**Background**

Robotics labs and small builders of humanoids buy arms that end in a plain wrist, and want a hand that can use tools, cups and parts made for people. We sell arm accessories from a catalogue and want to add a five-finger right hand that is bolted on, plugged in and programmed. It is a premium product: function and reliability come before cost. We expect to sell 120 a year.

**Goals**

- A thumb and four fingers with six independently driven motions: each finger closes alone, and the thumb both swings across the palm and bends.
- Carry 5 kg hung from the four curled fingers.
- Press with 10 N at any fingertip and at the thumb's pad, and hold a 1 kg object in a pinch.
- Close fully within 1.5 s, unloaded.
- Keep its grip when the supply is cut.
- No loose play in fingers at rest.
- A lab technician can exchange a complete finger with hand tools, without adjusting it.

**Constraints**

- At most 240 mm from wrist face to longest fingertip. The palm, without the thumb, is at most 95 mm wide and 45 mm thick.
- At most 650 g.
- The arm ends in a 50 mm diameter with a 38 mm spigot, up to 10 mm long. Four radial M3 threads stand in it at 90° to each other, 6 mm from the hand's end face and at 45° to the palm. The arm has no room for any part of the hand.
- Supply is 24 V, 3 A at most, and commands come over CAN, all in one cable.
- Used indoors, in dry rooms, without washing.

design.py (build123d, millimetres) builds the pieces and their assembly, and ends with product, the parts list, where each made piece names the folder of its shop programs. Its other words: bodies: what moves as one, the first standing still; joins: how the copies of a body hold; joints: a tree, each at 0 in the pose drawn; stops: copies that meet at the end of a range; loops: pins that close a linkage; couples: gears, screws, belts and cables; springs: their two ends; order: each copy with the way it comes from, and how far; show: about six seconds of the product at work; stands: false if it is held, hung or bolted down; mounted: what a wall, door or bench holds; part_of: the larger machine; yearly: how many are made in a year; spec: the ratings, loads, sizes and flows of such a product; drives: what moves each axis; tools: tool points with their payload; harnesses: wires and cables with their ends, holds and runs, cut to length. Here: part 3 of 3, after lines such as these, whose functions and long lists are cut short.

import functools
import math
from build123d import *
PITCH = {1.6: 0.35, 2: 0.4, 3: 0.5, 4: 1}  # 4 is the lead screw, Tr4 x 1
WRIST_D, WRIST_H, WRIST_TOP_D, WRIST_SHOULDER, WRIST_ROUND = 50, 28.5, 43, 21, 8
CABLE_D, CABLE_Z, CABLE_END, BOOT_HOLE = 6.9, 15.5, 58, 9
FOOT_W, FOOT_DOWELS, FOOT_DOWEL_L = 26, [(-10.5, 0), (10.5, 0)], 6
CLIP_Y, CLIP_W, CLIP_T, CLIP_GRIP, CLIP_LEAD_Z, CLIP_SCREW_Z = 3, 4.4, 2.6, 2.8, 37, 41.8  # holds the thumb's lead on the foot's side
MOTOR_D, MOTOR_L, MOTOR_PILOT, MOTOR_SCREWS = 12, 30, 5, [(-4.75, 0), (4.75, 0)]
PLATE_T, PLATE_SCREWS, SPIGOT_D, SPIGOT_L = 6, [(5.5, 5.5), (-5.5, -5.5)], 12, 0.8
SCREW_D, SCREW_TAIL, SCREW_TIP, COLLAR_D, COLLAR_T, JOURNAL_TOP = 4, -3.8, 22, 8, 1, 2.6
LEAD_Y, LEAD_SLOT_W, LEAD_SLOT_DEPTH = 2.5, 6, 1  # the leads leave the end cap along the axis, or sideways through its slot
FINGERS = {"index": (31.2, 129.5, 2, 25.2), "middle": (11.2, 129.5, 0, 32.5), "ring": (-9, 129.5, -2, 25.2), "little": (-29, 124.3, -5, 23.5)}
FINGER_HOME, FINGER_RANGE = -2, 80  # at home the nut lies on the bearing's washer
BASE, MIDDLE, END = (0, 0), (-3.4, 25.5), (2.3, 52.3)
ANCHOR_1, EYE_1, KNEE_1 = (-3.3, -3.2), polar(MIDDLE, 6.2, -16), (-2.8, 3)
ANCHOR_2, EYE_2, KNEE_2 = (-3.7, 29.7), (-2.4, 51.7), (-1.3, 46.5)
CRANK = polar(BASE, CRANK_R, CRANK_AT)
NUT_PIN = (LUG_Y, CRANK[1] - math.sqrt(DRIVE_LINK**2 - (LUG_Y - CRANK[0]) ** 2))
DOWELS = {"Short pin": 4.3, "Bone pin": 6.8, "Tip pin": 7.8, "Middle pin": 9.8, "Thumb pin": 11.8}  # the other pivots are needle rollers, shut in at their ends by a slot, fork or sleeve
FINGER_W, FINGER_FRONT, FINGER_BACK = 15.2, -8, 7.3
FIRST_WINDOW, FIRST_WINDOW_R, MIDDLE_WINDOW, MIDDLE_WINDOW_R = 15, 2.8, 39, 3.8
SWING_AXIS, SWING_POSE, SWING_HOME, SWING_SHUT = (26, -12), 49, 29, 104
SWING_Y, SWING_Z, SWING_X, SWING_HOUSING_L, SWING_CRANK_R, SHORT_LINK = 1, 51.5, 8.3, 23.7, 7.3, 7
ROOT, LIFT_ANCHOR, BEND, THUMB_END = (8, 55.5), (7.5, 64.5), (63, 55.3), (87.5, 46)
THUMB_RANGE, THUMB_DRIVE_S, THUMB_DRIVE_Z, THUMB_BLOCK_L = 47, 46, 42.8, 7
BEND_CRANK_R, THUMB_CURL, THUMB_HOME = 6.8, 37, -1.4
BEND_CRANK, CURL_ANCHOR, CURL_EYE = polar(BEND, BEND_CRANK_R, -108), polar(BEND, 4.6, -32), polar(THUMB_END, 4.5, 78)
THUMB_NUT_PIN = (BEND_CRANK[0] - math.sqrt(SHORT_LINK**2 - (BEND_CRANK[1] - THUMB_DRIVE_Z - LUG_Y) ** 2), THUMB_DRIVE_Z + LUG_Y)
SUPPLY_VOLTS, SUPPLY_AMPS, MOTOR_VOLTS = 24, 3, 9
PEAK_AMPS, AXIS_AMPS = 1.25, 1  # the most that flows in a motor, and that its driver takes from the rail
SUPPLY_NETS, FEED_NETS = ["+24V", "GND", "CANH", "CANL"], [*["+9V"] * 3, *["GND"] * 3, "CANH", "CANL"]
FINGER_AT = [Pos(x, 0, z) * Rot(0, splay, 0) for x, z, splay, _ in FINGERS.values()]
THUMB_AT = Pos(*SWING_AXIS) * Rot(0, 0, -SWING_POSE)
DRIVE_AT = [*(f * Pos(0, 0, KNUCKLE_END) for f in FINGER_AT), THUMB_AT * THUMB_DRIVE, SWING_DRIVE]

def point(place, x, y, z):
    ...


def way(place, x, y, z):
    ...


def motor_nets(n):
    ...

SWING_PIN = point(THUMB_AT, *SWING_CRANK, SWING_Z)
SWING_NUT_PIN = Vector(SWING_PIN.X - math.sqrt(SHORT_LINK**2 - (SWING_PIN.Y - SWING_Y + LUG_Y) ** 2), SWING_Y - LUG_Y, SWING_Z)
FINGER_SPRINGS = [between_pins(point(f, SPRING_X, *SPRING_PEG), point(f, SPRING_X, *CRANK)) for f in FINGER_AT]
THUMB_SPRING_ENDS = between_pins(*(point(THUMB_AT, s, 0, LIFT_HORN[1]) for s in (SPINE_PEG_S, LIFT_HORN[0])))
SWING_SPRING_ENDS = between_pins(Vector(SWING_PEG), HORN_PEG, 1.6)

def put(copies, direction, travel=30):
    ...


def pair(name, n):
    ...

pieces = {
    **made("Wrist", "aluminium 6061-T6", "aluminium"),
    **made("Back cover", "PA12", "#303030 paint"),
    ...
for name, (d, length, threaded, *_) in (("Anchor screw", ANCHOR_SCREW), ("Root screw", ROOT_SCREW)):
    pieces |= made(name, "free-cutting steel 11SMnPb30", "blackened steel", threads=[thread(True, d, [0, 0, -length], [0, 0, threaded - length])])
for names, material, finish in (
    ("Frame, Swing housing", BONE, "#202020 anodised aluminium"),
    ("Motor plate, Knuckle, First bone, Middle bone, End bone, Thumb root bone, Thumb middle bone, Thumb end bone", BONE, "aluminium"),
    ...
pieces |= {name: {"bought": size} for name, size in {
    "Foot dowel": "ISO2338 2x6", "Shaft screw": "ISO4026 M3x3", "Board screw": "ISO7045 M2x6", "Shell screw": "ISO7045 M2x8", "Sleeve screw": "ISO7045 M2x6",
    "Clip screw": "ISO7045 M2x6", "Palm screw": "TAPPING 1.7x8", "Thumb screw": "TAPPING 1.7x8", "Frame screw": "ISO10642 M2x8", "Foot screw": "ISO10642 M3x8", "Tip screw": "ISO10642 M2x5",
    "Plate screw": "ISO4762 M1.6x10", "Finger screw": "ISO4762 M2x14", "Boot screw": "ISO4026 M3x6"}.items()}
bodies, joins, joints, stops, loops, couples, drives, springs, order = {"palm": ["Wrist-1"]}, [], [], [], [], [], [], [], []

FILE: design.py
def hinge(name, on, moves, at, axis, **more):
    joints.append({"name": name, "type": "hinge", "on": on, "moves": moves, "at": at, "axis": axis, **more})


def screw_drive(n, name, on, housing, rod, nut_pin, crank_body, crank_pin, rating, home, crank_steps=()):
    """Drive n: gearmotor, lead screw, nut and link. Gives the copies that stand still in it. crank_steps pin a crank to the link before the nut goes in, so that the housing shuts that pin in.
    The gearbox gives 73 mNm at the rated 0.65 A, and 153 at the limit of 1.25 A, for the half second in which a grip tightens. With friction 0.12 in the greased screw, nut guide and pins,
    the link gets 139 and 290 N; with 0.15 still 236 N. 10 N at the closed long fingertip asks 226 N with the spring. Screw and gearbox then hold without current.
    The ratings are taken at friction 0.1 (rated) and 0.12 (peak) and the shortest crank arm (finger 5, thumb 6.4 mm), the speeds without load, at 7.5 mm a second."""
    place = DRIVE_AT[n - 1]
    side, lug, ahead = way(place, 1, 0, 0), way(place, 0, 1, 0), way(place, 0, 0, 1)
    front, rear = ([f"Bearing {washer} washer-{k}" for washer in ("shaft", "housing")] for k in (2 * n - 1, 2 * n))
    bodies[f"{name} screw"] = [f"Lead screw-{n}", f"Gearmotor shaft-{n}", *pair("Bearing shaft washer", n)]
    bodies[f"{name} nut"], bodies[f"{name} rod"] = [f"Drive nut-{n}", f"Short pin-{n}"], [rod]
    joins.extend([[f"Short pin-{n}", f"Drive nut-{n}", "press"], [f"Lead screw-{n}", f"Gearmotor shaft-{n}", "glue"]])
    stops.append({"joint": name, "at": home, "between": [f"Drive nut-{n}", front[1]]})
    hinge(f"{name} screw", on, f"{name} screw", place.position, ahead)
    joints.append({"name": f"{name} nut", "type": "slide", "on": on, "moves": f"{name} nut", "at": place.position, "axis": ahead})
    hinge(f"{name} rod", f"{name} nut", f"{name} rod", nut_pin, side)
    loops.append({"between": [f"{name} rod", crank_body], "at": crank_pin, "axis": side})
    couples.append({"follows": f"{name} screw", "drive": f"{name} nut", "ratio": -360 / PITCH[SCREW_D], "between": [f"Lead screw-{n}", f"Drive nut-{n}"]})
    drives.append({"joint": name, "by": [f"Gearmotor-{n}", f"Gearmotor shaft-{n}"], **dict(zip(("rated", "peak", "speed"), rating))})
    order.extend([
        {"group": f"{name} spindle", "steps": [{"put": [f"Lead screw-{n}"]}, put(front, ahead), put(rear, -ahead)]},
        {"group": f"{name} motor", "steps": [{"put": [f"Gearmotor-{n}", f"Gearmotor shaft-{n}"]}, put(f"Motor plate-{n}", ahead), put(pair("Motor screw", n), ahead), put(f"Shim-{n}", ahead)]},
        {"group": f"{name} slider", "steps": [{"put": [f"Drive nut-{n}"]}, put(rod, lug), put(f"Short pin-{n}", side if name in FINGERS else -side), *crank_steps]},
        {"group": f"{name} drive", "steps": [{"put": [housing]}, put(f"@{name} spindle", -ahead), put(f"@{name} slider", ahead),
                                             {"put": [f"@{name} motor"], "path": [ahead * -6, lug * -30]}, put(pair("Plate screw", n), -ahead, 45)]},
    ])
    return [housing, f"Gearmotor-{n}", f"Motor plate-{n}", f"Shim-{n}", *pair("Bearing housing washer", n), *pair("Motor screw", n), *pair("Plate screw", n)]


def finger(n, name, tip, pad):
    place = FINGER_AT[n - 1]
    side, back, up = way(place, 1, 0, 0), way(place, 0, 1, 0), way(place, 0, 0, 1)
    first, middle, end, link_1, link_2 = (f"{name} {part}" for part in ("first", "middle", "end", "first link", "second link"))
    pins = {"Knuckle": [f"Knuckle pin-{n}", f"Knuckle pin-{n + 4}"], "First bone": [f"Crank pin-{n}", f"Bone pin-{n}"],
            "Middle bone": [f"Middle pin-{n}", f"Middle pin-{n + 4}"], "End bone": [f"Tip pin-{n}", f"End pin-{n}"]}
    *bushes, end_bush = (f"Pivot bush-{n + 4 * k}" for k in range(5))
    bodies[first] = [f"First bone-{n}", f"First sleeve-{n}", *pins["First bone"], *bushes]
    bodies[middle] = [f"Middle bone-{n}", f"Middle sleeve-{n}", *pins["Middle bone"], end_bush]
    bodies[end] = [f"End bone-{n}", tip, pad, f"Tip screw-{n}", *pins["End bone"]]
    bodies[link_1], bodies[link_2] = [f"First link-{n}"], [f"Second link-{n}"]
    joins.extend([pin, f"{bone}-{n}", "press"] for bone in pins for pin in pins[bone])
    joins.extend([pin, f"{bone}-{n}", "glue"] for bone in pins for pin in pins[bone] if pin.split("-")[0] not in DOWELS)
    joins.extend([*([bush, f"First bone-{n}", "press"] for bush in bushes), [end_bush, f"Middle bone-{n}", "press"], [f"Spring peg-{n}", f"Knuckle-{n}", "press"]])
    springs.append({"copy": f"Finger spring-{n}", "from": ["palm", FINGER_SPRINGS[n - 1][0]], "to": [first, FINGER_SPRINGS[n - 1][1]]})
    joins.extend([[f"First sleeve-{n}", f"First bone-{n}", "glue"], [f"Middle sleeve-{n}", f"Middle bone-{n}", "glue"], [pad, tip, "glue"]])
    hinge(name, "palm", first, point(place, 0, *BASE), side, range=[FINGER_HOME, FINGER_RANGE])
    for on, moves, spot in ((first, middle, MIDDLE), (middle, end, END), ("palm", link_1, ANCHOR_1), (first, link_2, ANCHOR_2)):
        hinge(moves, on, moves, point(place, 0, *spot), side)
    loops.extend({"between": between, "at": point(place, 0, *spot), "axis": side} for between, spot in (([link_1, middle], EYE_1), ([link_2, end], EYE_2)))
    screw_drive(n, name, "palm", f"Knuckle-{n}", f"Drive link-{n}", point(place, 0, *NUT_PIN), first, point(place, 0, *CRANK), (0.8, 1.45, 66), FINGER_HOME)
    order.extend([
        {"group": middle, "steps": [{"put": [f"Middle bone-{n}"]}, put(end_bush, side), put(f"First link-{n}", -up), put(pins["Middle bone"][1], side)]},
        {"group": f"{name} bones", "steps": [
            {"put": [f"First bone-{n}"]}, put(bushes[::2], side), put(bushes[1::2], -side),
            put(f"First sleeve-{n}", up, 35), put(f"Second link-{n}", up), put(pins["First bone"][1], side),
            put(f"@{middle}", way(place, 0, 0.2, 1), 60), put(pins["Middle bone"][0], side), put(f"End bone-{n}", up), put(pins["End bone"], side),
            put(f"Middle sleeve-{n}", up, 50), put(tip, up), put(f"Tip screw-{n}", -back), put(pad, -back)]},
        {"group": f"{name} finger", "steps": [{"put": [f"@{name} drive"]}, put(f"@{name} bones", up), put(pins["First bone"][0], -side), put(pins["Knuckle"], side),
                                              put(f"Spring peg-{n}", back)]},
    ])


def on_thumb(spot):
    return point(THUMB_AT, spot[0], 0, spot[1])


def thumb():
    out, far, up = way(THUMB_AT, 1, 0, 0), way(THUMB_AT, 0, 1, 0), Vector(0, 0, 1)
    hinge("thumb swing", "palm", "bracket", (*SWING_AXIS, SWING_Z), -up, range=[SWING_HOME - SWING_POSE, SWING_SHUT - SWING_POSE])
    hinge("thumb root", "bracket", "thumb root", on_thumb(ROOT), -far)
    hinge("thumb bend", "thumb root", "thumb middle", on_thumb(BEND), -far, range=[THUMB_HOME, THUMB_RANGE])
    for on, moves, spot in (("thumb middle", "thumb end", THUMB_END), ("bracket", "lift link", LIFT_ANCHOR), ("thumb root", "curl link", CURL_ANCHOR)):
        hinge(moves, on, moves, on_thumb(spot), -far)
    loops.extend({"between": between, "at": on_thumb(spot), "axis": far} for between, spot in ((["lift link", "thumb middle"], BEND_CRANK), (["curl link", "thumb end"], CURL_EYE)))
    bushes = pair("Pivot bush", 11) + pair("Pivot bush", 12)
    order.extend([{"group": "thumb middle", "steps": [{"put": ["Thumb middle bone-1"]}, put(bushes[:2], far), put(bushes[2:], -far)]},
                  {"group": "lift link", "steps": [{"put": ["Lift link-1"]}, put("Spring peg-6", -far)]},
                  {"group": "bracket", "steps": [{"put": ["Swing bracket-1"]}, put("Spring peg-7", up)]}])
    fixed = screw_drive(5, "thumb bend", "thumb root", "Thumb root bone-1", "Short link-1", on_thumb(THUMB_NUT_PIN), "thumb middle", on_thumb(BEND_CRANK), (1, 1.85, 64), THUMB_HOME,
                        [put("@thumb middle", out), put("Tip pin-5", -far), put("@lift link", far)])
    screw_drive(6, "thumb swing", "palm", "Swing housing-1", "Short link-2", SWING_NUT_PIN, "bracket", SWING_PIN, (0.95, 1.75, 61), SWING_HOME - SWING_POSE,
                [put("@bracket", [0, -1, 0]), put("Short pin-7", -up)])
    springs.append({"copy": "Swing spring-1", "from": ["palm", SWING_SPRING_ENDS[0]], "to": ["bracket", SWING_SPRING_ENDS[1]]})
    springs.append({"copy": "Thumb spring-1", "from": ["thumb root", THUMB_SPRING_ENDS[0]], "to": ["lift link", THUMB_SPRING_ENDS[1]]})
    bodies.update({
        "bracket": ["Swing bracket-1", "Swing shaft-1", "Shaft screw-1", "Short pin-7", "Spring peg-7", "Root screw-1", "Anchor screw-1"],
        "thumb root": [*fixed, "Thumb pin-1", "Short pin-8", "Root bush-1", "Spring peg-5", "Thumb spring-1", "Thumb shell-1", "Thumb cover-1", *pair("Thumb screw", 1)],
        "thumb middle": ["Thumb middle bone-1", "Tip pin-5", *bushes, "Thumb sleeve-1", "Sleeve screw-1"],
        "thumb end": ["Thumb end bone-1", "Thumb pin-2", "Thumb pin-3", "Thumb tip-1", "Thumb pad-1", "Tip screw-5"],
        "lift link": ["Lift link-1", "Spring peg-6"], "curl link": ["Curl link-1"]})
    joins.extend([pin, bone, "press"] for bone, pins in {
        "Frame-1": [*pair("Swing bush", 1), "Spring peg-8"], "Swing bracket-1": ["Short pin-7", "Spring peg-7"],
        "Thumb root bone-1": ["Thumb pin-1", "Short pin-8", "Root bush-1", "Spring peg-5"],
        "Lift link-1": ["Spring peg-6"], "Thumb middle bone-1": ["Tip pin-5", *bushes], "Thumb end bone-1": ["Thumb pin-2", "Thumb pin-3"]}.items() for pin in pins)
    order.extend([
        {"group": "thumb", "steps": [
            {"put": ["@thumb bend drive"]}, put("Root bush-1", -far), put("Spring peg-5", up), put("Thumb pin-1", -far),
            put("Curl link-1", (up + out).normalized()), put("Short pin-8", -far), put("Thumb end bone-1", out), put(["Thumb pin-2", "Thumb pin-3"], -far), put("Thumb spring-1", up),
            put("Thumb shell-1", -up), put(pair("Thumb screw", 1), up), put("Thumb cover-1", up),
            put("Thumb sleeve-1", out, 45), put("Sleeve screw-1", -up), put("Thumb tip-1", out), put("Tip screw-5", up), put("Thumb pad-1", up)]},
        {"put": ["Frame-1"]},
        *({"put": [f"Swing bush-{k}"], "path": [[0, 0, lift], [0, -20, 0]]} for k, lift in ((1, 5), (2, -5))),
        put("@thumb swing drive", [1, 0, 0], 80), put("Swing shaft-1", -up), put("Shaft screw-1", out), put(pair("Frame screw", 1), [0, -1, 0]),
        put("Spring peg-8", [0, 1, 0]), put("Swing spring-1", [0, 1, 0]),
    ])
    return [put("@thumb", out), put("Root screw-1", -far, 14), put("Anchor screw-1", -far, 13)]


TIPS = [("Fingertip-1", "Tip pad-1"), ("Long fingertip-1", "Long tip pad-1"), ("Fingertip-2", "Tip pad-2"), ("Short fingertip-1", "Short tip pad-1")]
for number, (finger_name, covers) in enumerate(zip(FINGERS, TIPS), 1):
    finger(number, finger_name, *covers)
thumb_steps = thumb()
FRONT, BACK, BELOW = [0, -1, 0], [0, 1, 0], [0, 0, -1]
SPACERS = pair("Spacer", 1) + pair("Spacer", 2)
for number, finger_name in enumerate(FINGERS, 1):
    order += [put(f"@{finger_name} finger", BACK), put(pair("Finger screw", number), BACK), put(f"Finger spring-{number}", BACK)]
order += [
    put(pair("Foot dowel", 1), BELOW), put("Wrist-1", BELOW), put(pair("Foot screw", 1) + pair("Foot screw", 2), BELOW, 40),
    {"put": ["Palm shell-1"], "path": [[0, -5.6, 0], [4, -5, 0], [0, -30, 0]]}, put([f"Palm screw-{k}" for k in (1, 2, 3)], BACK), *thumb_steps,
    {"group": "controller", "steps": [{"put": ["Main board-1"]}, put(SPACERS, FRONT)]},
    put("@controller", BACK), put(pair("Board screw", 1), BACK), put("Lead clip-1", [1, 0, 0]), put("Clip screw-1", [1, 0, 0]),
    {"group": "inlet", "steps": [{"put": ["Wrist board-1"]}, put("Thermal pad-1", [0, 0, 1])]},
    put("@inlet", BELOW), put(pair("Board screw", 2), BELOW), put("Strain relief-1", BACK), put("Boot screw-1", BELOW),
    put("Back shell-1", BACK), put([f"Shell screw-{k}" for k in (1, 2, 3)], BACK), put("Back cover-1", BACK), put("Light guide-1", BACK),
    put(["Upper palm pad-1", "Lower palm pad-1"], FRONT),
]
joins += [["Upper palm pad-1", "Palm shell-1", "glue"], ["Lower palm pad-1", "Palm shell-1", "glue"], ["Thumb pad-1", "Thumb tip-1", "glue"],
          ["Light guide-1", "Back cover-1", "glue"], ["Thermal pad-1", "Wrist board-1", "glue"], ["Back cover-1", "Back shell-1", "snap"], ["Strain relief-1", "Wrist-1", "snap"],
          ["Thumb cover-1", "Thumb root bone-1", "snap"], *([spacer, "Main board-1", "solder"] for spacer in SPACERS), *([pin, "Frame-1", "press"] for pin in pair("Foot dowel", 1))]

# Rails: 24 V, 3 A from the arm, through the 4 A fuse on the wrist board; 9 V, 8 A from the converter there, of which the hand takes 6.1 A at most, over three
# contacts of 2.5 A each way; 3.3 V, 0.2 A from the converter on the main board. From 9.65 V a chopper on the wrist board, behind its own resettable fuse, burns the motors' braking energy, 0.5 J at most.
# Motors 1 to 6 (index, middle, ring, little, thumb bend, thumb swing): 9 V, 0.65 A rated, each on its own three-phase driver, U1 to U6, in block commutation: gates on the
# Hall lines let the idle phase float. The controller reads each amplified shunt, which also gauges the grip, and holds it to 1.25 A (half a second at most, on contacts
# of 1.5 A), and its product with the duty, which the rail gives, to 1 A; at 1.5 A the amplifier's comparator shuts that one driver off by itself.
# Their Hall sensors take 3.3 V and go to the controller, in the same eight-wire lead, to J1 to J6. The drives lock themselves, so there are no brakes.
# When the 9 V rail falls, the controller stops the motors and writes the six counts to its flash, on the charge of the bulk capacitor. Nothing moves without power,
# so the hand wakes up where it was and keeps its grip. Zeros are found only at the host's command: the nut creeps back to the bearing's standing washer at 0.2 A,
# which it meets at the low end of each range, before any link or cover touches.
# The CAN pair comes in with the supply, in a cable whose screen is earthed at the arm; the arm's stop button cuts the 24 V.
LEAD_COLOURS = ["red", "black", "yellow", "grey", "orange", "green", "blue", "white"]


def motor_lead(n, name, at, out, run, holds=None, **cover):
    """The gearmotor's own eight wires, from their place (y, z) on its end cap to their plug."""
    place = DRIVE_AT[n - 1] * Pos(0, 0, -PLATE_T - MOTOR_L)
    motor = {"on": f"Gearmotor-{n}", "by": "lead", "at": point(place, 0, *at), "out": way(place, 0, *out), "row": way(place, 1, 0, 0), "pitch": 0.7}
    wires = [[net, f"motor.{pin}", f"board.{pin}", f"AWG{30 if pin <= 3 else 32} PTFE flex {colour}", PEAK_AMPS if pin <= 3 else 0.02]
             for pin, (net, colour) in enumerate(zip(motor_nets(n), LEAD_COLOURS), 1)]
    return {"name": f"{name} lead", "after": "@controller", "ends": {"motor": motor, "board": {"board": "Main board-1", "ref": f"J{n}", "keyed": f"label {n} on the plug", "amps": 1.5, "mm2": 0.09}},
            "holds": holds or {}, "runs": [{"via": ["motor", *run, "board"], **cover}], "wires": wires}


SUPPLY_CORES = list(enumerate(zip(SUPPLY_NETS, ("red", "black", "yellow", "green"), (SUPPLY_AMPS, SUPPLY_AMPS, 0.05, 0.05)), 1))
THUMB_HOLDS = {"tie": {"tie": "Thumb shell-1", "at": on_thumb((6.7, THUMB_DRIVE_Z)), "along": way(THUMB_AT, -1, 0, 0)},
               "clip": {"by": "Lead clip-1", "at": [(FOOT_W + CLIP_GRIP) / 2, CLIP_Y, CLIP_LEAD_Z], "along": BACK}}
harnesses = [
    *(motor_lead(n, name, (MOTOR_D / 2, LEAD_SLOT_DEPTH / 2), (1, 0), [length]) for n, (name, length) in enumerate(zip(FINGERS, (21, 20, 20, 26)), 1)),
    motor_lead(5, "thumb bend", (0, 0), (0, -1), [3.3, "tie", 40, [*SWING_AXIS, THUMB_DRIVE_Z], "clip", 16], THUMB_HOLDS, cover="braid"),
    motor_lead(6, "thumb swing", (-LEAD_Y, 0), (0, -1), [21, [-32, 5, 52], [-28, 10, 54]]),
    {"name": "Feed", "after": "Wrist board-1",
     "ends": {"wrist": {"board": "Wrist board-1", "ref": "J2", "by": "solder", "out": [0, 0, 1]},
              "main": {"board": "Main board-1", "ref": "J7", "after": "@inlet", "amps": 2.5, "mm2": 0.22}},
     "runs": [["wrist", 29, [-1, 6, 37], "main"]],
     "wires": [[net, f"wrist.{pin}", f"main.{pin}", f"AWG{24 if pin <= 6 else 28} PTFE {colour}", 2.1 if pin <= 6 else 0.05]
               for pin, (net, colour) in enumerate(zip(FEED_NETS, [*["red"] * 3, *["black"] * 3, "yellow", "green"]), 1)]},
    {"name": "Arm cable", "after": "Strain relief-1",
     "ends": {"wrist": {"board": "Wrist board-1", "ref": "J1", "by": "screw", "out": BACK}, "jacket": {"by": "strip", "at": [0, 11, CABLE_Z], "along": BACK},
              "arm": {"by": "open", "at": [0, CABLE_END, CABLE_Z], "out": FRONT}},
     "holds": {"boot": {"by": "Strain relief-1", "at": [0, WRIST_D / 2, CABLE_Z], "along": BACK}}, "runs": [["wrist", 17, "jacket", 14, "boot", CABLE_END - WRIST_D / 2, "arm"]],
     "wires": [[net, f"wrist.{pin}", f"jacket.{pin}", f"0.5 mm2 {colour}", amps] for pin, (net, colour, amps) in SUPPLY_CORES],
     "cables": [{"kind": "4x0.5 screened robot cable", "d": CABLE_D, "from": "jacket", "to": "arm", "cores": [[net, str(pin), str(pin), colour, amps] for pin, (net, colour, amps) in SUPPLY_CORES]}]},
]

product = {
    "name": "Five-finger dexterous robot hand",
    "yearly": 120,
    "pieces": pieces, "bodies": bodies, "joins": joins, "joints": joints, "stops": stops, "loops": loops, "couples": couples, "drives": drives, "springs": springs, "order": order, "harnesses": harnesses,
    "tools": [{"on": "Thumb pad-1", "at": on_thumb((104, 52)), "payload_kg": 0.5},  # its half of the 1 kg that a 10 N pinch holds by friction
              *({"on": f"Middle sleeve-{n}", "at": point(f, 0, FINGER_FRONT, MIDDLE_WINDOW), "payload_kg": 1.25} for n, f in enumerate(FINGER_AT, 1))],  # 5 kg hung on four fingers
    "show": [{"move": {"thumb swing": 36, "thumb bend": 20, "index": 48, "middle": 38, "ring": 8}, "seconds": 1},
             {"move": {"thumb bend": THUMB_RANGE, "index": 55}, "seconds": 0.6},
             {"move": {"thumb swing": -15, "thumb bend": 0, "index": 0, "middle": 0, "ring": 0}, "seconds": 1},
             {"move": {"little": 80, "ring": 55, "middle": 30, "index": 10}, "seconds": 1.3},
             {"move": {"ring": 80, "middle": 80, "index": 80, "thumb swing": 10, "thumb bend": 44}, "seconds": 1.2},
             {"move": {"little": 0, "ring": 0, "middle": 0, "index": 0, "thumb swing": 0, "thumb bend": 0}, "seconds": 1.3}],
    "stands": False, "mounted": ["Wrist-1"], "part_of": "humanoid robot arm",
    "spec": {"grams": 560,
             "volts": SUPPLY_VOLTS, "loads": [{"on": "Long tip pad-1", "newtons": 10, "way": BACK}, {"on": "Thumb pad-1", "newtons": 10, "way": BELOW},
                                             *({"on": f"Middle sleeve-{n}", "newtons": 12.3, "way": BACK} for n in (1, 2, 3, 4))]},
}
